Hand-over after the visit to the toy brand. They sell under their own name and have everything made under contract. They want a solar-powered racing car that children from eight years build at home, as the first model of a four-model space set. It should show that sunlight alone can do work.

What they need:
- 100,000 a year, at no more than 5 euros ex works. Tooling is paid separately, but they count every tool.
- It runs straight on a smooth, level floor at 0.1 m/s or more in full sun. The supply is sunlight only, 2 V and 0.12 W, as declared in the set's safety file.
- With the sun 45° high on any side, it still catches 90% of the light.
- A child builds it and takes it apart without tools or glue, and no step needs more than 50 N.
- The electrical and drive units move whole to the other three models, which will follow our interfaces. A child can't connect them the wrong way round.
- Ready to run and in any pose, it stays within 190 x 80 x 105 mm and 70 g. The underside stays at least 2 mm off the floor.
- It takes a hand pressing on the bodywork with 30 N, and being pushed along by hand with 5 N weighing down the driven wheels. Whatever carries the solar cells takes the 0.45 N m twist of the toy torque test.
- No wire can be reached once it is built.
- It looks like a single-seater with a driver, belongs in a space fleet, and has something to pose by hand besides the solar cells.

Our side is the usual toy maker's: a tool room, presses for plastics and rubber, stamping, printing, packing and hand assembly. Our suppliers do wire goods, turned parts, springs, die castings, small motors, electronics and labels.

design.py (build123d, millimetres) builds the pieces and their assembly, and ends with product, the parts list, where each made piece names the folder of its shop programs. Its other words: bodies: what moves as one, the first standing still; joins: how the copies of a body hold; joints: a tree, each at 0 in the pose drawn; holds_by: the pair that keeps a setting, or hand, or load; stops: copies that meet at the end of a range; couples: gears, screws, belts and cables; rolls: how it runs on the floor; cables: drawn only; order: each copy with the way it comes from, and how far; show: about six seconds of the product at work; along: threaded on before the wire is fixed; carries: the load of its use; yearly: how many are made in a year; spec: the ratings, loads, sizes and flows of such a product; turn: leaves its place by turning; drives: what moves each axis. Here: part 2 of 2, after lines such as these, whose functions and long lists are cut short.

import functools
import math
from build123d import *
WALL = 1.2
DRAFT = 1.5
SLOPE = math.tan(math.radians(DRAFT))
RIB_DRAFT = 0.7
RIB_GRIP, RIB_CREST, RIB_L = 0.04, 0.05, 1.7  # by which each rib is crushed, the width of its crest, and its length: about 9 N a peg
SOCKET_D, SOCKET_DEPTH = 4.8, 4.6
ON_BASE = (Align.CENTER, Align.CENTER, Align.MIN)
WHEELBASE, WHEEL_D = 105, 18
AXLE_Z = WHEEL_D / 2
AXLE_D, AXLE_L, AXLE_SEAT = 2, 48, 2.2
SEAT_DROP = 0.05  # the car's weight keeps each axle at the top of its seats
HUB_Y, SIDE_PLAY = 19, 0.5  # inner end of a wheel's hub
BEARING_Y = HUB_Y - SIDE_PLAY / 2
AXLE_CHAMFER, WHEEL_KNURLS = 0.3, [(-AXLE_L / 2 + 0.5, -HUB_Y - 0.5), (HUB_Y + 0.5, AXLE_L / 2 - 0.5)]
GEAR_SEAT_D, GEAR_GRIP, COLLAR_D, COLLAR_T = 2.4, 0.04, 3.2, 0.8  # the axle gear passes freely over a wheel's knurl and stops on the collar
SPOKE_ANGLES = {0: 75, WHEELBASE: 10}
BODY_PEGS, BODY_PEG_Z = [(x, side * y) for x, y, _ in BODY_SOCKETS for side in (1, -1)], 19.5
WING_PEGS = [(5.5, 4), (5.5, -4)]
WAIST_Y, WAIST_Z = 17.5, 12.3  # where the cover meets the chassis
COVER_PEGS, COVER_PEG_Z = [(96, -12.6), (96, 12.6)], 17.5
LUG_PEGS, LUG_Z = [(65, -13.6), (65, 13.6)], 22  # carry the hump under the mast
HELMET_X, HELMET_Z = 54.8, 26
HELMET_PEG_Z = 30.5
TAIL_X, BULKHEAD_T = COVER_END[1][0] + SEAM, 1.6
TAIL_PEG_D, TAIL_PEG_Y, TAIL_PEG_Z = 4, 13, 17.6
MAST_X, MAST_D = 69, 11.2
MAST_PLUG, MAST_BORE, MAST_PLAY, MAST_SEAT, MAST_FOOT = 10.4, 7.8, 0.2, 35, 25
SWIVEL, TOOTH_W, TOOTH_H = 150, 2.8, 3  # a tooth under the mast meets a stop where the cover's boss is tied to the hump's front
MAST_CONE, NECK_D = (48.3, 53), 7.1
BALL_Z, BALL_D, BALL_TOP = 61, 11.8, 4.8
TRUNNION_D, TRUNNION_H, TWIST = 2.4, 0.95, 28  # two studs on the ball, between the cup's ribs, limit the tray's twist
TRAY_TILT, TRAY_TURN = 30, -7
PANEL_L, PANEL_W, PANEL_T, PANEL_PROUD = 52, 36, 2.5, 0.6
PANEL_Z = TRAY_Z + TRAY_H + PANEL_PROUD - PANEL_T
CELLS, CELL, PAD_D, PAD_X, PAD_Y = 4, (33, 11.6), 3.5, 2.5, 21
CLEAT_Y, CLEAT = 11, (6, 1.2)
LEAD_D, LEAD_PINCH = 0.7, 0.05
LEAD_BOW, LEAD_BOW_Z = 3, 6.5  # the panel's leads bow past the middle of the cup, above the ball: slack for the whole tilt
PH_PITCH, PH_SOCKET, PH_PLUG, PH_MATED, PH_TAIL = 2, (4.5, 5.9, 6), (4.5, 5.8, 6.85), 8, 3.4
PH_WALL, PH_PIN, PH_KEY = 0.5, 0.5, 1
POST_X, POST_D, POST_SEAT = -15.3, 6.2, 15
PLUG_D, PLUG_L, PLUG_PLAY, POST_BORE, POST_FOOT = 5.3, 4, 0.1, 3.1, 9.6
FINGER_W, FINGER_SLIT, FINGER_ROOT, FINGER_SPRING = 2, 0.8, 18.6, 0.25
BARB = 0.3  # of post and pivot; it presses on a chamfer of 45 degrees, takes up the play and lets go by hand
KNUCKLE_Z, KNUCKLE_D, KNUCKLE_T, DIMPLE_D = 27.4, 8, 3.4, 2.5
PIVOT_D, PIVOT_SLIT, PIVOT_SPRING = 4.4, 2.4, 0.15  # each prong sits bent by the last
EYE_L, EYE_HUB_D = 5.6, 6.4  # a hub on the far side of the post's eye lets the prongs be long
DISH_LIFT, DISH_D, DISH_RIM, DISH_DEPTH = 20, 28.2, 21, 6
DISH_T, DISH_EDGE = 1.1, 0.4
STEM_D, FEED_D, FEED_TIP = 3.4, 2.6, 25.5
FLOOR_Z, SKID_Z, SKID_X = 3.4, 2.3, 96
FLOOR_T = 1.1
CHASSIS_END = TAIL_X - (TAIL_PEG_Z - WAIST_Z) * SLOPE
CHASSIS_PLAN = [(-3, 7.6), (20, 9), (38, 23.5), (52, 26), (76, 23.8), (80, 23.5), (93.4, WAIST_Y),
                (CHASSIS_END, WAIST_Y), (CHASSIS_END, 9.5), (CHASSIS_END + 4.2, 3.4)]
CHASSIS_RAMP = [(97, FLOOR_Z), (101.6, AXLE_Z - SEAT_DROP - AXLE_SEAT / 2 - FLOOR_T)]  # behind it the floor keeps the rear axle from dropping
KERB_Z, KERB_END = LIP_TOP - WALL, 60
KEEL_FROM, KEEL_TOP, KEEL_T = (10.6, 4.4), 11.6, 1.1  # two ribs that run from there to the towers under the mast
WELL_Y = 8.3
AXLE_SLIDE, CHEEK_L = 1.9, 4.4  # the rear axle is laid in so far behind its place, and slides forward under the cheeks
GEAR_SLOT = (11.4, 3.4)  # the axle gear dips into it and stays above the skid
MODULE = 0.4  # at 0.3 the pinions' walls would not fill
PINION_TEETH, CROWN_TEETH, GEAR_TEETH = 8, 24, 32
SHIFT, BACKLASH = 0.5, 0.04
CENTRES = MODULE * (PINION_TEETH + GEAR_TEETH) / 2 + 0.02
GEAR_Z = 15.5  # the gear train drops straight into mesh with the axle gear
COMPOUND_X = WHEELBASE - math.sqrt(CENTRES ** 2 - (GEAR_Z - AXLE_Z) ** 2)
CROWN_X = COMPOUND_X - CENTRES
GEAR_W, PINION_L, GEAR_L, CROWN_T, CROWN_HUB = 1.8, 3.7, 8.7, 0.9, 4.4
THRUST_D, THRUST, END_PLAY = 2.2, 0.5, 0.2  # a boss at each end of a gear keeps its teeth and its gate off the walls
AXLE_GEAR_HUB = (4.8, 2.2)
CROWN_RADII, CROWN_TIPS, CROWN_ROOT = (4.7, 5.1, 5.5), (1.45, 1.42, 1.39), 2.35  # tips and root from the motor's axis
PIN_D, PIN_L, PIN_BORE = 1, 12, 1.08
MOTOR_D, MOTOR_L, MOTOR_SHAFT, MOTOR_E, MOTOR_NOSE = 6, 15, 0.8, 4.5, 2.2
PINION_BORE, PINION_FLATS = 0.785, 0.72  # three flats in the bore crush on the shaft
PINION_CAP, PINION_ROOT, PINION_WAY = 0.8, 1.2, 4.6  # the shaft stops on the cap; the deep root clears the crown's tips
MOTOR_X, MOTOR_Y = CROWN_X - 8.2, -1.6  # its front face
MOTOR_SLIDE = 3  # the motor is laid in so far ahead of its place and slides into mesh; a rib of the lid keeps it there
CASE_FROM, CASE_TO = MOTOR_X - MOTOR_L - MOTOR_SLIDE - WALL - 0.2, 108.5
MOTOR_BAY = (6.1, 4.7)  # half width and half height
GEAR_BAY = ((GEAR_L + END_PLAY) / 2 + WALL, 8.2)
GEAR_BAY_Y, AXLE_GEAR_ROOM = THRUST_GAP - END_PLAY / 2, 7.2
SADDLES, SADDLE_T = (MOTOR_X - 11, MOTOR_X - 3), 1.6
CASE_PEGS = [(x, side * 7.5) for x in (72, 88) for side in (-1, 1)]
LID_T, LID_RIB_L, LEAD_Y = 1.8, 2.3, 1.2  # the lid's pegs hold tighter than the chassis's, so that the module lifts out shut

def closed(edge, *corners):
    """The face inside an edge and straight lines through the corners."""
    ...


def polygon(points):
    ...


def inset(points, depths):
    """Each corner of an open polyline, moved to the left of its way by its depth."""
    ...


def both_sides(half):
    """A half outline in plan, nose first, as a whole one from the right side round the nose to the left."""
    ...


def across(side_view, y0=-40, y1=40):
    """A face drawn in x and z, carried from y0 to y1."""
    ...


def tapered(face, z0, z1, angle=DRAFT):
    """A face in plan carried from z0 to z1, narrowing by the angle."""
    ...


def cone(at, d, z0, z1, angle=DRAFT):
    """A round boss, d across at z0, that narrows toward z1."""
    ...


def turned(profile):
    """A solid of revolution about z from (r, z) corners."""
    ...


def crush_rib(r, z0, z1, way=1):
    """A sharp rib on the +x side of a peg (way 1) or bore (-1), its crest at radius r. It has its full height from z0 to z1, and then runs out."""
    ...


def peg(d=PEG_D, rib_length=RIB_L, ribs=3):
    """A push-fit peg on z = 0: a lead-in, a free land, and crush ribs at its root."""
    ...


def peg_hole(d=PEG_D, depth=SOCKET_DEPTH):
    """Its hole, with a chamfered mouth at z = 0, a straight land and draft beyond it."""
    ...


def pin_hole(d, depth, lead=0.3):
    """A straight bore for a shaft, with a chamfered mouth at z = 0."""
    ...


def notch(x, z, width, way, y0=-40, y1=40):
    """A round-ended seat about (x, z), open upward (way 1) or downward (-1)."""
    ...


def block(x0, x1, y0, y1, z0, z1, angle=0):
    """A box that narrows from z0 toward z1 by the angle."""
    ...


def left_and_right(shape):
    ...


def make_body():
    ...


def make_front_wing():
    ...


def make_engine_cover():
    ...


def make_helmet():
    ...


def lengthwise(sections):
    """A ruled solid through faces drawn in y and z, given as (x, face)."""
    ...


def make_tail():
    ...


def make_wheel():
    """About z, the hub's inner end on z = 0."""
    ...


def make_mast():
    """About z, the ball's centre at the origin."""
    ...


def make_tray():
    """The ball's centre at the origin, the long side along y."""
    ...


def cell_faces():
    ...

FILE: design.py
def make_solar_panel():
    """The bought panel: board and epoxy, its back on z = 0."""
    with BuildPart() as panel:
        Box(PANEL_W, PANEL_L, PANEL_T, align=ON_BASE)
        fillet(panel.edges().filter_by(Axis.Z), 1.5)
        extrude(Pos(0, 0, PANEL_T) * cell_faces(), amount=-0.3, mode=Mode.SUBTRACT)
        with Locations((-PAD_X, PAD_Y), (PAD_X, PAD_Y)):
            Cylinder(PAD_D / 2, 0.2, align=ON_BASE, mode=Mode.SUBTRACT)
    return panel.part


def make_solar_cells():
    with BuildPart() as cells:
        extrude(Pos(0, 0, PANEL_T) * cell_faces(), amount=-0.3)
    return cells.part


def make_solder_pad():
    with BuildPart() as pad:
        Cylinder(PAD_D / 2, 0.2, align=ON_BASE)
    return pad.part


def make_socket():
    """The bought JST PH socket, its mouth on z = 0 and its solder tails up."""
    depth = PH_PLUG[2] - (PH_MATED - PH_SOCKET[2])
    with BuildPart() as socket:
        Box(*PH_SOCKET, align=ON_BASE)
        Box(PH_SOCKET[0] - 2 * PH_WALL, PH_SOCKET[1] - 2 * PH_WALL, depth, align=ON_BASE, mode=Mode.SUBTRACT)
        with Locations((PH_SOCKET[0] / 2, 0)):
            Box(2 * PH_WALL, PH_KEY, depth - 2, align=ON_BASE, mode=Mode.SUBTRACT)  # for the plug's key
        with Locations(*((0, side * PH_PITCH / 2, 1.5) for side in (-1, 1))):
            Box(PH_PIN, PH_PIN, PH_SOCKET[2] + PH_TAIL - 1.5, align=ON_BASE)
    return socket.part


def make_plug():
    """The bought JST PH plug as it sits in that socket."""
    flange = PH_MATED - PH_SOCKET[2]
    with BuildPart() as plug:
        with Locations((0, 0, -flange)):
            Box(*PH_PLUG[:2], flange, align=ON_BASE)
        Box(PH_SOCKET[0] - 2 * PH_WALL + 0.02, PH_SOCKET[1] - 2 * PH_WALL + 0.02, PH_PLUG[2] - flange, align=ON_BASE)
        with Locations((PH_SOCKET[0] / 2 - PH_WALL, 0)):
            Box(PH_WALL, PH_KEY - 0.1, 2.5, align=ON_BASE)
        with Locations(*((0, side * PH_PITCH / 2, 1) for side in (-1, 1))):
            Box(PH_PIN, PH_PIN, PH_PLUG[2], align=ON_BASE, mode=Mode.SUBTRACT)
    return plug.part


# ---------------------------------------------------------------- dish and post

def make_dish_post():
    """The hinge's centre at the origin, its axis along y."""
    foot, catch, seat, root = (z - KNUCKLE_Z for z in (POST_FOOT, POST_SEAT - PLUG_L, POST_SEAT, FINGER_ROOT))
    r, crest, side = (PLUG_D - PLUG_PLAY) / 2, PLUG_D / 2 + FINGER_SPRING + BARB, FINGER_W / 2 + FINGER_SLIT
    finger = turned([(0, foot), (r - 0.5, foot), (crest, catch - 0.15), (crest, catch), (r, catch + crest - r), (r, root - 0.8), (POST_D / 2, root), (0, root)])
    with BuildPart() as post:
        add(turned([(0, catch - 0.5), (r - 0.6, catch - 0.5), (r, catch + 0.3), (r, seat), (POST_D / 2, seat), (POST_D / 2, -2), (0, -2)]))
        add(block(-side, side, 0.5, 4, foot, root - FINGER_SLIT / 2), mode=Mode.SUBTRACT)
        add(finger & block(-FINGER_W / 2, FINGER_W / 2, 0.5, 4, foot, root))
        with BuildSketch(Plane.XZ.offset(-0.5)):
            with Locations((0, root - FINGER_SLIT / 2)):
                with GridLocations(FINGER_W + FINGER_SLIT, 0, 2, 1):
                    Circle(FINGER_SLIT / 2)
        extrude(amount=-4, mode=Mode.SUBTRACT)
        with BuildSketch(Plane.XZ):
            Circle(KNUCKLE_D / 2 + 0.15)
        extrude(amount=5, mode=Mode.SUBTRACT)
        eye, hub = KNUCKLE_D / 2, EYE_HUB_D / 2
        add(Rot(-90, 0, 0) * turned([(0, 0), (eye, 0), (eye, KNUCKLE_T - 0.3), (eye - 0.3, KNUCKLE_T), (hub + 0.1, KNUCKLE_T), (hub, EYE_L), (0, EYE_L)]))
        add([Rot(-90, 0, 0) * pin_hole(PIVOT_D, EYE_L), Pos(0, EYE_L) * Rot(90, 0, 0) * pin_hole(PIVOT_D, 1, BARB)], mode=Mode.SUBTRACT)
        add(post_bore(), mode=Mode.SUBTRACT)
    return post.part


def post_bore():
    """Cores the post from its foot."""
    return cone((0, 0), POST_BORE, POST_FOOT - KNUCKLE_Z, -KNUCKLE_D / 2 - 1.4, 0.6)


def dish_bowl(wall=0.0):
    """The bowl about z, opening toward +z; with wall, its hollow."""
    r, apex = DISH_D / 2 - wall, DISH_RIM - DISH_DEPTH + wall
    edge = DISH_RIM - (0.2 if wall else 1)
    curve = Edge.make_bezier((0, apex), (r / 2, apex), (r, edge))
    return Solid.revolve(Plane.XZ * closed(curve, (r, DISH_RIM), (0, DISH_RIM)), 360, Axis.Z)


def prong():
    """Half of the split pivot. Its barb is the same circle shifted outward, so that all of it passes the eye when the prong bends."""
    r, crest = (PIVOT_D - PLUG_PLAY) / 2, PLUG_PLAY / 2 + PIVOT_SPRING + BARB
    stations = [(-0.2, 0), (EYE_L - crest, 0), (EYE_L, crest), (EYE_L + 0.15, crest), (EYE_L + 1.1, -0.2)]
    shank = Solid.make_loft([Wire.make_circle(r, Plane((0, KNUCKLE_T / 2 + y, shift), x_dir=(0, 0, -1), z_dir=(0, 1, 0))) for y, shift in stations], ruled=True)
    return shank & block(-5, 5, 0, 12, PIVOT_SLIT / 2, 5)


def make_dish():
    """The eye about y at the origin, the dish's axis along z."""
    with BuildPart() as dish:
        add(dish_bowl())
        fillet(dish.edges().group_by(Axis.Z)[-1], DISH_EDGE)
        add(dish_bowl(DISH_T), mode=Mode.SUBTRACT)
        apex = DISH_RIM - DISH_DEPTH
        add(cone((0, 0), STEM_D - 0.1, 2, apex + 0.6, 0))
        add(cone((0, 0), FEED_D, apex + 0.6, FEED_TIP, 2))
        fillet(dish.edges().group_by(Axis.Z)[-1], 2 * DISH_EDGE)
        eye = Cylinder(KNUCKLE_D / 2, KNUCKLE_T, rotation=(90, 0, 0), mode=Mode.PRIVATE)
        eye = eye.fillet(DISH_EDGE, eye.edges().filter_by(GeomType.CIRCLE))
        half = [(-5, KNUCKLE_T / 2 - 0.06), (0, KNUCKLE_T / 2), (5, KNUCKLE_T / 2 - 0.06)]  # draft on the eye's faces
        add(eye & Solid.extrude(Pos(0, 0, -5) * polygon(both_sides(half)), (0, 0, 10)))
        add([prong(), prong().mirror(Plane.XY)])
        add(dimple(), mode=Mode.SUBTRACT)
    return dish.part


def dimple():
    return Rot(-90, 0, 0) * cone((0, 0), DIMPLE_D, -KNUCKLE_T / 2, 0.4 - KNUCKLE_T / 2, 10)


# ---------------------------------------------------------------- chassis

@functools.cache
def chassis_form(wall=0.0, floor=0.0):
    """The tub up to the middle of the tail's pegs, or the room inside it."""
    plan = polygon(both_sides(CHASSIS_PLAN))
    grown = (TAIL_PEG_Z - WAIST_Z) * SLOPE - wall
    plan = Face(plan.outer_wire().offset_2d(grown, kind=Kind.INTERSECTION))
    walls = tapered(plan, TAIL_PEG_Z, 0)
    (x0, z0), (x1, z1) = CHASSIS_RAMP
    side = polygon(inset([(-10, 30), (-10, FLOOR_Z), (x0, z0), (x1, z1), (120, z1), (120, 30)], floor))
    with BuildPart() as form:
        add(across(side))
        y = WELL_Y - wall
        add(tapered(polygon([(SKID_X - 1 + wall, -y), (125, -y), (125, y), (SKID_X - 1 + wall, y)]), 10, SKID_Z + floor))  # well for the axle gear
        if not wall:
            add(across(polygon([(SKID_X - 2.6, FLOOR_Z + 0.1), (SKID_X - 0.8, SKID_Z), (SKID_X + 0.4, SKID_Z), (x0 + 0.7, z0 + 0.6)])))
        add(walls, mode=Mode.INTERSECT)
    return form.part


def towers():
    """Where a hollow tower stands, the height of its shoulder and its draft."""
    return [*((at, BODY_PEG_Z, DRAFT) for at in BODY_PEGS), *((at, COVER_PEG_Z, DRAFT) for at in COVER_PEGS),
            *((at, LUG_Z, DRAFT) for at in LUG_PEGS), ((HELMET_X, 0), HELMET_PEG_Z, 4)]


def tower(at, d, z0, z1, angle):
    """A cone that is d across at its top."""
    return cone(at, d + 2 * (z1 - z0) * math.tan(math.radians(angle)), z0, z1, angle)


def tower_cores():
    return [tower(at, 2.4, 2, z - WALL, angle) for at, z, angle in towers()]


def cheek_plan():
    return Pos(WHEELBASE + AXLE_SLIDE - AXLE_SEAT / 2 - CHEEK_L / 2, (BEARING_Y + WAIST_Y - 0.5) / 2) * Face.make_rect(CHEEK_L, BEARING_Y - WAIST_Y + 0.5)


def axle_arches():
    """Under the cheeks, which rest on the rear axle next to the wheels. They are open below and behind."""
    z, inner = AXLE_Z - SEAT_DROP, WAIST_Y - WALL - 0.4
    arch = notch(WHEELBASE, z, AXLE_SEAT, -1, inner, BEARING_Y + 1)
    return left_and_right(arch + block(WHEELBASE, WHEELBASE + AXLE_SEAT / 2, inner, BEARING_Y + 1, z, z + AXLE_SEAT / 2))


def axle_entry():
    """Notches in the side walls, through which the rear axle comes down to the floor."""
    x, r, floor = WHEELBASE + AXLE_SLIDE, AXLE_SEAT / 2, CHASSIS_RAMP[1][1] + FLOOR_T
    half = [(r, floor), (r + 0.1, WAIST_Z - 0.5), (r + 0.5, WAIST_Z), (r + 0.5, WAIST_Z + 1)]
    return across(polygon([(x + u, z) for u, z in half] + [(x - u, z) for u, z in half[::-1]]))


def keel():
    start, end = Vector(KEEL_FROM), Vector(LUG_PEGS[1])
    half = KEEL_T / 2 + (KEEL_TOP - FLOOR_Z) * math.tan(math.radians(RIB_DRAFT))
    return Plane(start, x_dir=end - start, z_dir=(0, 0, 1)) * block(0, (end - start).length, -half, half, FLOOR_Z + 0.5, KEEL_TOP, RIB_DRAFT)


def make_chassis():
    floor = FLOOR_Z + FLOOR_T
    with BuildPart() as upright:  # carries a peg for the tail
        r = TAIL_PEG_D / 2 + 0.4
        arc = Edge.make_three_point_arc((TAIL_PEG_Y - r, TAIL_PEG_Z), (TAIL_PEG_Y, TAIL_PEG_Z + r), (TAIL_PEG_Y + r, TAIL_PEG_Z))
        face = closed(arc, (TAIL_PEG_Y + r + 0.15, WAIST_Z), (TAIL_PEG_Y - r - 0.15, WAIST_Z))
        add(lengthwise([(TAIL_X - 3, face), (TAIL_X, face)]))
        side = [(CHASSIS_END - WALL, WAIST_Z), (CHASSIS_END, WAIST_Z), (TAIL_X, TAIL_PEG_Z), (TAIL_X, 21), (CHASSIS_END - WALL + 0.2, 21)]
        add(across(polygon(side)), mode=Mode.INTERSECT)
        add(Plane.YZ.offset(TAIL_X - 0.2) * Pos(TAIL_PEG_Y, TAIL_PEG_Z) * peg(TAIL_PEG_D, RIB_L + 0.2, 4))
    with BuildPart() as chassis:
        add(chassis_form())
        add(chassis_form(WALL, FLOOR_T), mode=Mode.SUBTRACT)
        add(across(polygon([(-10, KERB_Z), (KERB_END, KERB_Z), (KERB_END + 6, WAIST_Z), (120, WAIST_Z), (120, 30), (-10, 30)])), mode=Mode.SUBTRACT)
        add(left_and_right(tapered(cheek_plan(), WAIST_Z, CHASSIS_RAMP[1][1] + 0.2, RIB_DRAFT)))
        add([*axle_arches(), axle_entry()], mode=Mode.SUBTRACT)
        add(left_and_right(keel()))
        add(left_and_right(upright.part))
        for at, z, angle in towers():
            add(tower(at, 4.6, floor - 0.5, z, angle))
            add(Pos(*at, z) * peg())
        for at in WING_PEGS:
            add(cone(at, 4.2, floor, KERB_Z))
            add(Pos(*at, KERB_Z) * peg())
        with Locations([(*at, floor) for at in CASE_PEGS]):
            add(peg())
        add(tower_cores(), mode=Mode.SUBTRACT)
        with BuildSketch(Plane.XY.offset(SKID_Z)):
            with Locations((WHEELBASE + AXLE_SLIDE / 2, 0)):
                RectangleRounded(*GEAR_SLOT, 0.6)
        extrude(amount=FLOOR_T, mode=Mode.SUBTRACT)
    return chassis.part


# ---------------------------------------------------------------- motor module

def bay(x0, x1, size, wall=0.0):
    """A box on z = 0 with draft, or the room inside it."""
    plan = Pos((x0 + x1) / 2, 0) * Face.make_rect(x1 - x0, 2 * (size[0] - wall))
    return tapered(plan if wall else plan.fillet_2d(1, plan.vertices()), 0, size[1] - wall, 0.6)


def case_skin():
    with BuildPart() as skin:
        add(bay(CASE_FROM, MOTOR_X + 1.4, MOTOR_BAY))
        add(Pos(0, GEAR_BAY_Y) * bay(MOTOR_X, CASE_TO, GEAR_BAY))
        for x in (CROWN_X, COMPOUND_X):
            boss = closed(Edge.make_three_point_arc((x - 1.6, 0), (x, 1.6), (x + 1.6, 0)))
            add(across(boss, -PIN_L / 2 - WALL - 0.2, PIN_L / 2 + WALL + 0.2))
    return skin.part


def case_half():
    """What the two shells share, the split on z = 0 and the shell above it: rooms, motor saddles and seats of the pins, each with its lead-in."""
    with BuildPart() as half:
        add(case_skin())
        ends = [CASE_FROM + WALL, *(x + side * SADDLE_T / 2 for x in SADDLES for side in (-1, 1)), MOTOR_X + 0.1]
        add([bay(x0, x1, MOTOR_BAY, WALL) for x0, x1 in zip(ends[::2], ends[1::2])], mode=Mode.SUBTRACT)
        add(Pos(0, GEAR_BAY_Y) * bay(MOTOR_X + WALL + 0.1, CASE_TO - WALL, GEAR_BAY, WALL), mode=Mode.SUBTRACT)
        saddle = MOTOR_D / 2 + 0.02
        with BuildSketch(Plane.YZ.offset(MOTOR_X - MOTOR_L)):
            with Locations((MOTOR_Y, 0)):
                Circle(saddle)
                Polygon((saddle + 0.25, 0), (saddle - 0.25, 0.9), (0.25 - saddle, 0.9), (-saddle - 0.25, 0), align=None)
        extrude(amount=MOTOR_L, mode=Mode.SUBTRACT)
        with BuildSketch(Plane.YZ.offset(MOTOR_X)):
            with Locations((MOTOR_Y, 0)):
                Circle(PINION_WAY / 2)
        extrude(amount=2, mode=Mode.SUBTRACT)
        with BuildSketch(Plane.YZ.offset(CASE_FROM - 1)):  # the shells pinch the leads on their way out
            with Locations((MOTOR_Y - LEAD_Y, 0), (MOTOR_Y + LEAD_Y, 0)):
                Circle((LEAD_D - LEAD_PINCH) / 2)
        extrude(amount=3, mode=Mode.SUBTRACT)
        with BuildSketch(Plane.XZ):
            with Locations((CROWN_X, 0), (COMPOUND_X, 0)):
                Circle(PIN_D / 2 + 0.01)
                Polygon((PIN_D / 2 + 0.3, 0), (0.4, 0.28), (-0.4, 0.28), (-PIN_D / 2 - 0.3, 0), align=None)
        extrude(amount=PIN_L / 2 + 0.3, both=True, mode=Mode.SUBTRACT)
    return half.part


def make_lower_shell():
    """Its split on z = 0. Each foot takes a peg of the chassis from below and one of the upper shell from above."""
    foot = FLOOR_Z + FLOOR_T - GEAR_Z
    with BuildPart() as shell:
        add(case_half().mirror(Plane.XY))
        add([cone(at, SOCKET_D + 0.2, 0, foot, 1) for at in CASE_PEGS])
        with Locations([(*at, foot) for at in CASE_PEGS], [Pos(*at) * Rot(180, 0, 0) for at in CASE_PEGS]):
            add(peg_hole(), mode=Mode.SUBTRACT)
        add(axle_gear_way(), mode=Mode.SUBTRACT)
        add(axle_seats(), mode=Mode.SUBTRACT)
        with Locations([(x, MOTOR_Y) for x in SADDLES]):  # they keep the motor from turning
            with PolarLocations(0, 2, 90):
                add(crush_rib(MOTOR_D / 2 - RIB_GRIP, 0, -1, -1))
    return shell.part


def axle_seats():
    """They hold the axle under the chassis's cheeks, and its gear at its distance from the compound gear."""
    r, mouth = AXLE_SEAT / 2, -GEAR_BAY[1]
    lead = polygon([(WHEELBASE - r - 0.5, mouth), (WHEELBASE + r + 0.5, mouth), (WHEELBASE + r, mouth + 0.6), (WHEELBASE - r, mouth + 0.6)])
    return notch(WHEELBASE, AXLE_Z - GEAR_Z, AXLE_SEAT, -1) + across(lead)


def axle_gear_way():
    """The lower shell is open below and behind, where the axle gear enters."""
    return Pos(0, GEAR_BAY_Y) * bay(WHEELBASE - AXLE_GEAR_ROOM, CASE_TO + 1, (GEAR_BAY[0], 10), WALL).mirror(Plane.XY)


def make_upper_shell():
    """Its split on z = 0."""
    with BuildPart() as shell:
        add(case_half())
        rear, side = MOTOR_X - MOTOR_L - 0.15, MOTOR_BAY[0] - WALL / 2
        add(block(rear - WALL, rear, -side, side, MOTOR_BAY[1] - WALL / 2, 1, 3))
        add([cone(at, SOCKET_D + 0.2, 0, LID_T, 1) for at in CASE_PEGS])
        with Locations([Pos(*at) * Rot(180, 0, 0) for at in CASE_PEGS]):
            add(peg(rib_length=LID_RIB_L))
    return shell.part


def pinion_half_angle(radius, teeth=PINION_TEETH, shift=SHIFT):
    """Half the angle that an involute tooth of 20 degrees spans at a radius."""
    pressure, pitch = math.radians(20), MODULE * teeth / 2
    here = math.acos(min(pitch * math.cos(pressure) / radius, 1))
    thickness = MODULE * (math.pi / 2 + 2 * shift * math.tan(pressure)) - BACKLASH / 2
    return thickness / (2 * pitch) + (math.tan(pressure) - pressure) - (math.tan(here) - here)


def spur(teeth, shift, root=None):
    """The face of a spur gear, one tooth along +x."""
    pitch = MODULE * teeth / 2
    root, tip = root or pitch - MODULE * min(1.25 - shift, 1.65 - 2 * shift), pitch + MODULE * min(1 + shift, 1.3)
    start = max(root, pitch * math.cos(math.radians(20)))
    polar = lambda r, angle: Vector(r * math.cos(angle), r * math.sin(angle))
    radii, step, edges = (start, (start + tip) / 2, tip), 2 * math.pi / teeth, []
    for k in range(teeth):
        rising, falling = ([polar(r, k * step + way * pinion_half_angle(r, teeth, shift)) for r in radii] for way in (-1, 1))
        foot = pinion_half_angle(start, teeth, shift)
        before, after, following = polar(root, k * step - foot), polar(root, k * step + foot), polar(root, (k + 1) * step - foot)
        edges += [Edge.make_three_point_arc(*rising), Edge.make_line(rising[-1], falling[-1]), Edge.make_three_point_arc(*falling), Edge.make_line(after, following)]
        if start > root:
            edges += [Edge.make_line(before, rising[0]), Edge.make_line(falling[0], after)]
    return Face(Wire(edges))


def crown_tooth(back):
    """A face-gear tooth along +x that points to -z from a disc at z = back."""
    sections = []
    for r, top in zip(CROWN_RADII, CROWN_TIPS):
        rolling = r * PINION_TEETH / CROWN_TEETH
        slope = math.tan(math.acos(MODULE * PINION_TEETH / 2 * math.cos(math.radians(20)) / rolling))
        half = math.pi * r / CROWN_TEETH - rolling * pinion_half_angle(rolling) - BACKLASH
        tip, root = half + (top - rolling) * slope, half + (CROWN_ROOT - rolling) * slope
        z = back - CROWN_ROOT + top
        sections.append((r, polygon([(-tip, z), (tip, z), (root, back), (-root, back)])))
    return lengthwise(sections)


def make_pinion():
    with BuildPart() as pinion:
        extrude(spur(PINION_TEETH, SHIFT, PINION_ROOT), amount=PINION_L, dir=(0, 0, 1))
        with BuildSketch():
            Circle(PINION_BORE / 2)
            RegularPolygon(PINION_FLATS / 2, 3, major_radius=False, mode=Mode.INTERSECT)
        extrude(amount=PINION_L - PINION_CAP, mode=Mode.SUBTRACT)
        add(cone((0, 0), MOTOR_SHAFT + 0.5, 0, 0.6, 30), mode=Mode.SUBTRACT)
    return pinion.part


def pin_bore():
    """Through a gear, with a lead-in at the end that the pin enters."""
    return Pos(0, 0, -GEAR_L / 2) * pin_hole(PIN_BORE, GEAR_L, 0.2)


def make_crown_gear():
    """About z, its middle at the origin: hub, crown and pinion between two thrust bosses."""
    disc, end = MOTOR_Y + CROWN_ROOT, GEAR_L / 2 - THRUST
    with BuildPart() as gear:
        Cylinder(THRUST_D / 2, GEAR_L)
        add(cone((0, 0), CROWN_HUB + 0.1, disc, -end, 0.6))
        add(cone((0, 0), 2 * CROWN_RADII[-1] + 0.2, disc, disc + CROWN_T, 0))
        with PolarLocations(0, CROWN_TEETH, 180 / CROWN_TEETH):
            add(crown_tooth(disc))
        extrude(Pos(0, 0, disc + CROWN_T) * spur(PINION_TEETH, SHIFT), amount=end - disc - CROWN_T, dir=(0, 0, 1))
        add(pin_bore(), mode=Mode.SUBTRACT)
    return gear.part


def make_compound_gear():
    """About z, its middle at the origin: a long pinion and the wheel between two thrust bosses."""
    end = GEAR_L / 2 - THRUST
    with BuildPart() as gear:
        Cylinder(THRUST_D / 2, GEAR_L)
        extrude(Pos(0, 0, -end) * spur(PINION_TEETH, SHIFT), amount=2 * end - GEAR_W, dir=(0, 0, 1))
        extrude(Pos(0, 0, end - GEAR_W) * spur(GEAR_TEETH, -SHIFT), amount=GEAR_W, dir=(0, 0, 1))
        add(pin_bore(), mode=Mode.SUBTRACT)
    return gear.part


def make_axle_gear():
    """About z, the middle of its teeth at the origin."""
    hub_end = -GEAR_W / 2 - AXLE_GEAR_HUB[1]
    with BuildPart() as gear:
        extrude(Pos(0, 0, -GEAR_W / 2) * spur(GEAR_TEETH, -SHIFT), amount=GEAR_W, dir=(0, 0, 1))
        add(cone((0, 0), AXLE_GEAR_HUB[0], -GEAR_W / 2, hub_end, 1))
        add(Pos(0, 0, hub_end) * pin_hole(GEAR_SEAT_D - GEAR_GRIP, GEAR_W / 2 - hub_end, 0.2), mode=Mode.SUBTRACT)
    return gear.part


def make_axle():
    """Knurled under the wheels."""
    with BuildPart() as axle:
        Cylinder(AXLE_D / 2, AXLE_L)
        chamfer(axle.edges().filter_by(GeomType.CIRCLE), AXLE_CHAMFER)
    return axle.part


def gear_seat():
    """Outline in r and z of the collar and of the knurled seat that carries the axle gear."""
    shoulder = -GEAR_W / 2 - AXLE_GEAR_HUB[1]
    return [(AXLE_D / 2, shoulder - COLLAR_T), (COLLAR_D / 2, shoulder - COLLAR_T), (COLLAR_D / 2, shoulder), (GEAR_SEAT_D / 2, shoulder),
            (GEAR_SEAT_D / 2, GEAR_W / 2), (AXLE_D / 2, GEAR_W / 2 + 0.5)]


def make_drive_axle():
    with BuildPart() as axle:
        add(make_axle())
        with BuildSketch(Plane.XZ):
            Polygon(*gear_seat(), align=None)
        revolve(axis=Axis.Z)
    return axle.part


def make_gear_pin():
    with BuildPart() as pin:
        Cylinder(PIN_D / 2, PIN_L, align=ON_BASE)
        chamfer(pin.edges().filter_by(GeomType.CIRCLE), 0.1)
    return pin.part


def make_motor_can():
    """Its front face on z = 0."""
    with BuildPart() as can:
        with Locations((0, 0, -MOTOR_L)):
            Cylinder(MOTOR_D / 2, MOTOR_L, align=ON_BASE)
        fillet(can.edges().group_by(Axis.Z)[-1], 0.4)
        Cylinder(MOTOR_NOSE / 2, 0.5, align=ON_BASE)
        with Locations((0, 0, -MOTOR_L)):
            Cylinder(MOTOR_D / 2 - 0.5, 0.8, mode=Mode.SUBTRACT)  # the brush cap lies inside the rim
        with Locations((0, 0, 0.5)):
            Hole(MOTOR_SHAFT / 2 + 0.03, MOTOR_L - 2.4)
    return can.part


def make_motor_shaft():
    with BuildPart() as shaft:
        with Locations((0, 0, 3 - MOTOR_L)):
            Cylinder(MOTOR_SHAFT / 2, MOTOR_E + MOTOR_L - 3, align=ON_BASE)
        chamfer(shaft.edges().group_by(Axis.Z)[-1], 0.1)
    return shaft.part


# ---------------------------------------------------------------- the car

def crosswise(x, z, y=0.0, turn=0.0):
    """Places a piece with its own z along y."""
    return Pos(x, y, z) * Rot(-90, 0, turn)


TRAY_PLACE = Pos(MAST_X, 0, BALL_Z) * Rot(0, TRAY_TILT, 0) * Rot(0, 0, TRAY_TURN)
MOTOR_PLACE = Pos(MOTOR_X, MOTOR_Y, GEAR_Z) * Rot(0, 90, 0)
HALF_TOOTH = 180 / GEAR_TEETH
PITCH_POINT_X = CROWN_X + MODULE * PINION_TEETH / 2  # about which the compound gear rolls into mesh and into its seats
MESH_LINE = math.degrees(math.asin((GEAR_Z - AXLE_Z) / CENTRES))
COMPOUND_TURN = 5 * HALF_TOOTH
AXLE_GEAR_TURN = MESH_LINE + HALF_TOOTH - (COMPOUND_TURN - MESH_LINE) * PINION_TEETH / GEAR_TEETH

if __name__ == "__main__":
    wheel, pin, pad = make_wheel(), make_gear_pin(), make_solder_pad()
    assembly = Compound(children=[
        make_chassis(),  # Chassis-1
        make_body(),  # Body-1
        make_front_wing(),  # Front wing-1
        make_engine_cover(),  # Engine cover-1
        Pos(HELMET_X, 0, HELMET_Z) * make_helmet(),  # Helmet-1
        make_tail(),  # Tail-1
        crosswise(0, AXLE_Z) * make_axle(),  # Axle-1
        crosswise(WHEELBASE, AXLE_Z) * make_drive_axle(),  # Drive axle-1
        *[Pos(x, side * HUB_Y, AXLE_Z) * Rot(-90 * side, 0, SPOKE_ANGLES[x]) * wheel for x in (0, WHEELBASE) for side in (-1, 1)],  # Wheel
        Pos(0, 0, GEAR_Z) * make_lower_shell(),  # Lower shell-1
        Pos(0, 0, GEAR_Z) * make_upper_shell(),  # Upper shell-1
        MOTOR_PLACE * make_motor_can(),  # Motor can-1
        MOTOR_PLACE * make_motor_shaft(),  # Motor shaft-1
        MOTOR_PLACE * Pos(0, 0, MOTOR_E + PINION_CAP - PINION_L) * make_pinion(),  # Pinion-1
        *[crosswise(x, GEAR_Z, -PIN_L / 2) * pin for x in (CROWN_X, COMPOUND_X)],  # Gear pin
        crosswise(CROWN_X, GEAR_Z) * make_crown_gear(),  # Crown gear-1
        crosswise(COMPOUND_X, GEAR_Z, turn=COMPOUND_TURN) * make_compound_gear(),  # Compound gear-1
        crosswise(WHEELBASE, AXLE_Z, turn=AXLE_GEAR_TURN) * make_axle_gear(),  # Axle gear-1
        Pos(MAST_X, 0, BALL_Z) * make_mast(),  # Mast-1
        Pos(MAST_X, 0, MAST_FOOT) * make_socket(),  # Socket-1
        Pos(MAST_X, 0, MAST_FOOT) * make_plug(),  # Plug-1
        TRAY_PLACE * make_tray(),  # Tray-1
        TRAY_PLACE * Pos(0, 0, PANEL_Z) * make_solar_panel(),  # Solar panel-1
        TRAY_PLACE * Pos(0, 0, PANEL_Z) * make_solar_cells(),  # Solar cells-1
        *[TRAY_PLACE * Pos(side * PAD_X, PAD_Y, PANEL_Z) * pad for side in (-1, 1)],  # Solder pad
        Pos(POST_X, 0, KNUCKLE_Z) * make_dish_post(),  # Dish post-1
        Pos(POST_X, -KNUCKLE_T / 2, KNUCKLE_Z) * Rot(0, DISH_LIFT - 90, 0) * make_dish(),  # Dish-1
    ])

GREY, DARK, WHITE, NATURAL = "#76858f plastic", "#4a4643 plastic", "#f0f0ea plastic", "#ebe8dc plastic"
MOTOR = "coreless motor 6 x 15 with leads, shaft 0.8, wound for solar use, 2 V, 8000 rpm at 30 mA, 60 mA stalled"
PANEL = "solar panel 2 V 60 mA 0.12 W, epoxy, cut to 52 x 36 x 2.5"
UP, DOWN, LEFT, RIGHT = [0, 0, 1], [0, 0, -1], [0, -1, 0], [0, 1, 0]
TRAY_UP = tuple(TRAY_PLACE.z_axis.direction)


def moulded(name, material, finish):
    return {name: {"folder": name.lower().replace(" ", "_"), "material": material, "finish": finish}}


def hinge(name, moves, at, axis, on="frame", **more):
    return {"name": name, "type": "hinge", "on": on, "moves": moves, "at": at, "axis": axis, **more}


def put(copies, way, travel):
    return {"put": copies, "from": way, "travel": travel}


def panel_lead(side, finish):
    """From a pad of the panel, through the cleat, in a slack bow to the ball and down the mast, to a tail of the socket."""
    on_tray = lambda *p: tuple((TRAY_PLACE * Pos(*p)).position)
    inward, x = tuple(-TRAY_PLACE.y_axis.direction), side * (LEAD_D - LEAD_PINCH) / 2
    return {"d": LEAD_D, "finish": finish, "through": [
        ["panel", on_tray(side * PAD_X, PAD_Y, PANEL_Z - LEAD_D / 2), inward],
        ["panel", on_tray(x, CLEAT_Y + 1.5, PANEL_Z - 1), inward],
        ["panel", on_tray(x, CLEAT_Y - 3, PANEL_Z - 1), inward],
        ["panel", on_tray(side * 0.5 - LEAD_BOW, -LEAD_BOW, LEAD_BOW_Z), tuple(-TRAY_PLACE.z_axis.direction)],
        ["mast", [MAST_X + side * 0.6, 0, BALL_Z + 1], DOWN],
        ["mast", [MAST_X + side * 0.6, 0, MAST_CONE[1]], DOWN],
        ["mast", [MAST_X, side * PH_PITCH / 2, MAST_FOOT + PH_SOCKET[2] + PH_TAIL], DOWN]]}


def motor_lead(side, finish):
    """From the plug, in a slack loop ahead of the module and through the pinch of its shells, to the motor's brush cap."""
    y, loop = MOTOR_Y + side * LEAD_Y, CASE_FROM - 3
    return {"d": LEAD_D, "finish": finish, "through": [
        ["mast", [MAST_X, side * PH_PITCH / 2, MAST_FOOT + PH_SOCKET[2] - PH_MATED], DOWN],
        ["frame", [MAST_X - 3.5, 1 + side, 20.9], [-1, 0.3, 0]],
        ["frame", [loop + side / 2, 7, 14], DOWN],
        ["frame", [loop + 1 + side / 2, 0, 6], LEFT],
        ["frame", [loop - 0.5, y - 4, 11.5], UP],
        ["frame", [CASE_FROM - 0.3, y, GEAR_Z], [1, 0, 0]],
        ["frame", [MOTOR_X - MOTOR_L + 0.4, y, GEAR_Z], [1, 0, 0]]]}


PANEL_PARTS = ["Solar panel-1", "Solar cells-1", "Solder pad-1", "Solder pad-2"]

product = {
    "name": "Solar racing car",
    "yearly": 100000,
    "pieces": {
        **{k: v for name in ("Body", "Front wing", "Engine cover", "Helmet", "Tail") for k, v in moulded(name, "ABS", GREY).items()},
        **{k: v for name in ("Chassis", "Lower shell", "Upper shell", "Wheel") for k, v in moulded(name, "ABS", DARK).items()},
        **{k: v for name in ("Mast", "Tray", "Dish post", "Dish") for k, v in moulded(name, "ABS", WHITE).items()},
        **{k: v for name in ("Pinion", "Crown gear", "Compound gear", "Axle gear") for k, v in moulded(name, "acetal (POM)", NATURAL).items()},
        "Axle": {"folder": "axle", "material": "cold-heading steel C10C", "finish": "nickel"},
        "Drive axle": {"folder": "drive_axle", "material": "cold-heading steel C10C", "finish": "nickel"},
        "Socket": {"bought": "connector socket JST PH B2B-PH-K-S, 2 pins, 2 mm, keyed, 2 A", "material": "PA66", "finish": NATURAL, "grams": 0.12},
        "Plug": {"bought": "connector plug JST PH PHR-2, 2 crimp contacts, 2 mm, keyed, 2 A", "material": "PA66", "finish": NATURAL, "grams": 0.12},
        "Gear pin": {"bought": "ISO2338 1x12"},
        "Motor can": {"bought": MOTOR, "material": "steel, nickel plated", "finish": "nickel", "grams": 1.6},
        "Motor shaft": {"bought": MOTOR, "material": "stainless steel", "finish": "steel", "grams": 0.09},
        "Solar panel": {"bought": PANEL, "material": "fibreglass and epoxy", "finish": "black plastic", "grams": 5.7},
        "Solar cells": {"bought": PANEL, "material": "silicon", "finish": "#161c33 plastic", "grams": 1},
        "Solder pad": {"bought": PANEL, "material": "tinned copper", "finish": "tinned", "grams": 0.02},
    },
    "bodies": {
        "frame": ["Chassis-1"],
        "front wheels": ["Axle-1", "Wheel-1", "Wheel-2"],
        "rear wheels": ["Drive axle-1", "Wheel-3", "Wheel-4", "Axle gear-1"],
        "compound gear": ["Compound gear-1"],
        "crown gear": ["Crown gear-1"],
        "rotor": ["Motor shaft-1", "Pinion-1"],
        "mast": ["Mast-1", "Socket-1", "Plug-1"],
        "panel": ["Tray-1", *PANEL_PARTS],
        "post": ["Dish post-1"],
        "dish": ["Dish-1"],
    },
    "joins": [
        # Ribbed pegs hold these, and part by hand. The body shuts in helmet and front wing, the cover the tail, and the two shells the motor.
        *([copy, "Chassis-1", "press"] for copy in ("Body-1", "Front wing-1", "Engine cover-1", "Helmet-1", "Tail-1", "Lower shell-1")),
        ["Upper shell-1", "Lower shell-1", "press"],
        ["Socket-1", "Mast-1", "press"], ["Plug-1", "Socket-1", "press"],
        ["Mast-1", "Engine cover-1", "snap"],
        ["Wheel-1", "Axle-1", "press"], ["Wheel-2", "Axle-1", "press"], ["Wheel-3", "Drive axle-1", "press"], ["Wheel-4", "Drive axle-1", "press"],
        ["Axle gear-1", "Drive axle-1", "press"],
        ["Pinion-1", "Motor shaft-1", "press"],
        ["Solar panel-1", "Tray-1", "snap"], ["Tray-1", "Mast-1", "snap"], ["Dish-1", "Dish post-1", "snap"], ["Dish post-1", "Body-1", "snap"],
        *([copy, "Solar panel-1", "glue"] for copy in PANEL_PARTS[1:]),  # the bought panel's own epoxy and laminate
    ],
    "joints": [
        hinge("rear axle", "rear wheels", [WHEELBASE, 0, AXLE_Z], RIGHT),
        hinge("front axle", "front wheels", [0, 0, AXLE_Z], RIGHT),
        hinge("compound", "compound gear", [COMPOUND_X, 0, GEAR_Z], RIGHT),
        hinge("crown", "crown gear", [CROWN_X, 0, GEAR_Z], RIGHT),
        hinge("motor", "rotor", [MOTOR_X, MOTOR_Y, GEAR_Z], [1, 0, 0]),
        hinge("mast turn", "mast", [MAST_X, 0, MAST_SEAT], UP, range=[-SWIVEL, SWIVEL], holds_by=["Mast-1", "Engine cover-1"]),
        # The panel tips 34 degrees from upright in every direction, and just beyond that its socket meets the neck. Tilt and lean count from its leaning pose.
        # It twists until the ball's trunnions meet the cup's ribs. With the mast's swivel that is half a turn each way, which the leads take.
        {"name": "panel", "type": "ball", "on": "mast", "moves": "panel", "at": [MAST_X, 0, BALL_Z], "axis": TRAY_UP,
         "range": {"tilt": [-16, 16], "lean": [-4, 64], "turn": [-TWIST - TRAY_TURN, TWIST - TRAY_TURN]}, "holds_by": ["Mast-1", "Tray-1"]},
        hinge("dish turn", "post", [POST_X, 0, POST_SEAT], UP, range=[-143, 135], holds_by=["Dish post-1", "Body-1"]),
        hinge("dish lift", "dish", [POST_X, 0, KNUCKLE_Z], RIGHT, on="post", range=[-43, 129], holds_by=["Dish post-1", "Dish-1"]),
    ],
    "stops": [
        *({"joint": "mast turn", "at": at, "between": ["Mast-1", "Engine cover-1"]} for at in (-SWIVEL, SWIVEL)),
        *({"joint": "panel.turn", "at": at - TRAY_TURN, "between": ["Tray-1", "Mast-1"]} for at in (-TWIST, TWIST)),
        {"joint": "dish turn", "at": -143, "between": ["Dish-1", "Body-1"]},
        {"joint": "dish turn", "at": 135, "between": ["Dish-1", "Body-1"]},
        {"joint": "dish lift", "at": -43, "between": ["Dish-1", "Front wing-1"]},
        {"joint": "dish lift", "at": 129, "between": ["Dish-1", "Body-1"]},
    ],
    "couples": [
        {"follows": "compound", "drive": "rear axle", "ratio": -GEAR_TEETH / PINION_TEETH, "between": ["Compound gear-1", "Axle gear-1"]},
        {"follows": "crown", "drive": "compound", "ratio": -GEAR_TEETH / PINION_TEETH, "between": ["Crown gear-1", "Compound gear-1"]},
        {"follows": "motor", "drive": "crown", "ratio": CROWN_TEETH / PINION_TEETH, "between": ["Pinion-1", "Crown gear-1"]},
    ],
    # 0.025 mN m at 8000 rpm, through 48:1 at 60%: 0.7 mN m at 167 rpm, or 0.16 m/s
    "drives": [{"joint": "rear axle", "by": ["Motor can-1", "Motor shaft-1"], "rated": 0.0007, "peak": 0.0014, "speed": 1000, "brake": False}],
    "rolls": {"along": [-1, 0, 0], "wheels": [["front axle", "Wheel-1"], ["rear axle", "Wheel-3"]], "driven_by": "rear axle"},
    # Supply: one rail, from the solar panel, 2 V and 60 mA in full sun. The motor hangs on it directly, by a red lead (plus) and a black one (minus),
    # rated for 1 A, through the keyed 2 A connector in the mast's foot. There is no driver, store, switch, brake or sensor: shade stops the car.
    # The motor's leads have slack enough to be plugged in 20 mm above the cover. The panel's are 50 mm long from cleat to socket.
    "cables": [lead(side, finish) for lead in (panel_lead, motor_lead) for side, finish in ((-1, "red plastic"), (1, "black plastic"))],
    # Module and solar head are built apart. The motor's plug comes up through the cover's bore as the cover goes on.
    # The socket goes into the mast with its leads first; they are soldered to the panel and laid in the cleat before the panel is clipped in.
    "order": [
        {"put": ["Chassis-1"]},
        {"group": "driven axle", "steps": [{"put": ["Drive axle-1"]}, put(["Axle gear-1"], RIGHT, 30)]},
        {"put": ["@driven axle"], "path": [[AXLE_SLIDE, 0, 0], [0, 0, 30]]},
        {"group": "motor", "steps": [{"put": ["Motor can-1", "Motor shaft-1"]}, put(["Pinion-1"], [1, 0, 0], 6)]},
        {"group": "compound shaft", "steps": [{"put": ["Compound gear-1"]}, put(["Gear pin-2"], LEFT, 12)]},
        {"group": "crown shaft", "steps": [{"put": ["Crown gear-1"]}, put(["Gear pin-1"], LEFT, 12)]},
        {"group": "module", "steps": [
            {"put": ["Lower shell-1"]},
            put(["@crown shaft"], UP, 15),
            {"put": ["@compound shaft"], "turn": {"at": [PITCH_POINT_X, 0, GEAR_Z], "axis": LEFT, "angle": 6}, "path": [[1.2, 0, 0.1], [0, 0, 15]]},
            {"put": ["@motor"], "path": [[-MOTOR_SLIDE, 0, 0], [0, 0, 15]]},
            put(["Upper shell-1"], UP, 15)]},
        put(["@module"], UP, 30),
        put(["Front wing-1"], UP, 35),
        put(["Axle-1"], LEFT, 50),
        put(["Tail-1"], [1, 0, 0], 15),
        put(["Engine cover-1"], UP, 30),
        put(["Helmet-1"], UP, 15),
        put(["Body-1"], UP, 40),
        put(["Wheel-1", "Wheel-3"], LEFT, 15),
        put(["Wheel-2", "Wheel-4"], RIGHT, 15),
        {"group": "solar head", "steps": [{"put": ["Mast-1"]}, put(["Socket-1"], DOWN, 12), put(["Tray-1"], TRAY_UP, 12), put(PANEL_PARTS, TRAY_UP, 8),
                                          put(["Plug-1"], DOWN, 8)]},
        put(["@solar head"], UP, 20),
        {"group": "aerial", "steps": [{"put": ["Dish post-1"]}, put(["Dish-1"], LEFT, 10)]},
        put(["@aerial"], UP, 12),
    ],
    "carries": [{"on": ["Body-1"], "newtons": 30}],  # a child's hand
    "show": [
        {"move": {"panel.lean": 55, "dish lift": 70}, "seconds": 1.2},
        {"move": {"panel.lean": 30, "panel.tilt": 14, "panel.turn": 15, "mast turn": 90, "dish lift": 25, "dish turn": 50}, "seconds": 1},
        {"move": {"panel.lean": 0, "panel.tilt": 0, "panel.turn": 0, "mast turn": 0, "dish lift": 0, "dish turn": 0}, "seconds": 1},
        {"move": {"rear axle": -2000}, "seconds": 2.5, "steady": True},
    ],
    # A pushed car turns its motor, so the gears' worst load is a jammed motor and wheels that skid under 5 N.
    "spec": {"grams": 59, "volts": 2, "watts": 0.12, "loads": [{"joint": "rear axle", "newton_metres": 0.015}]},
}
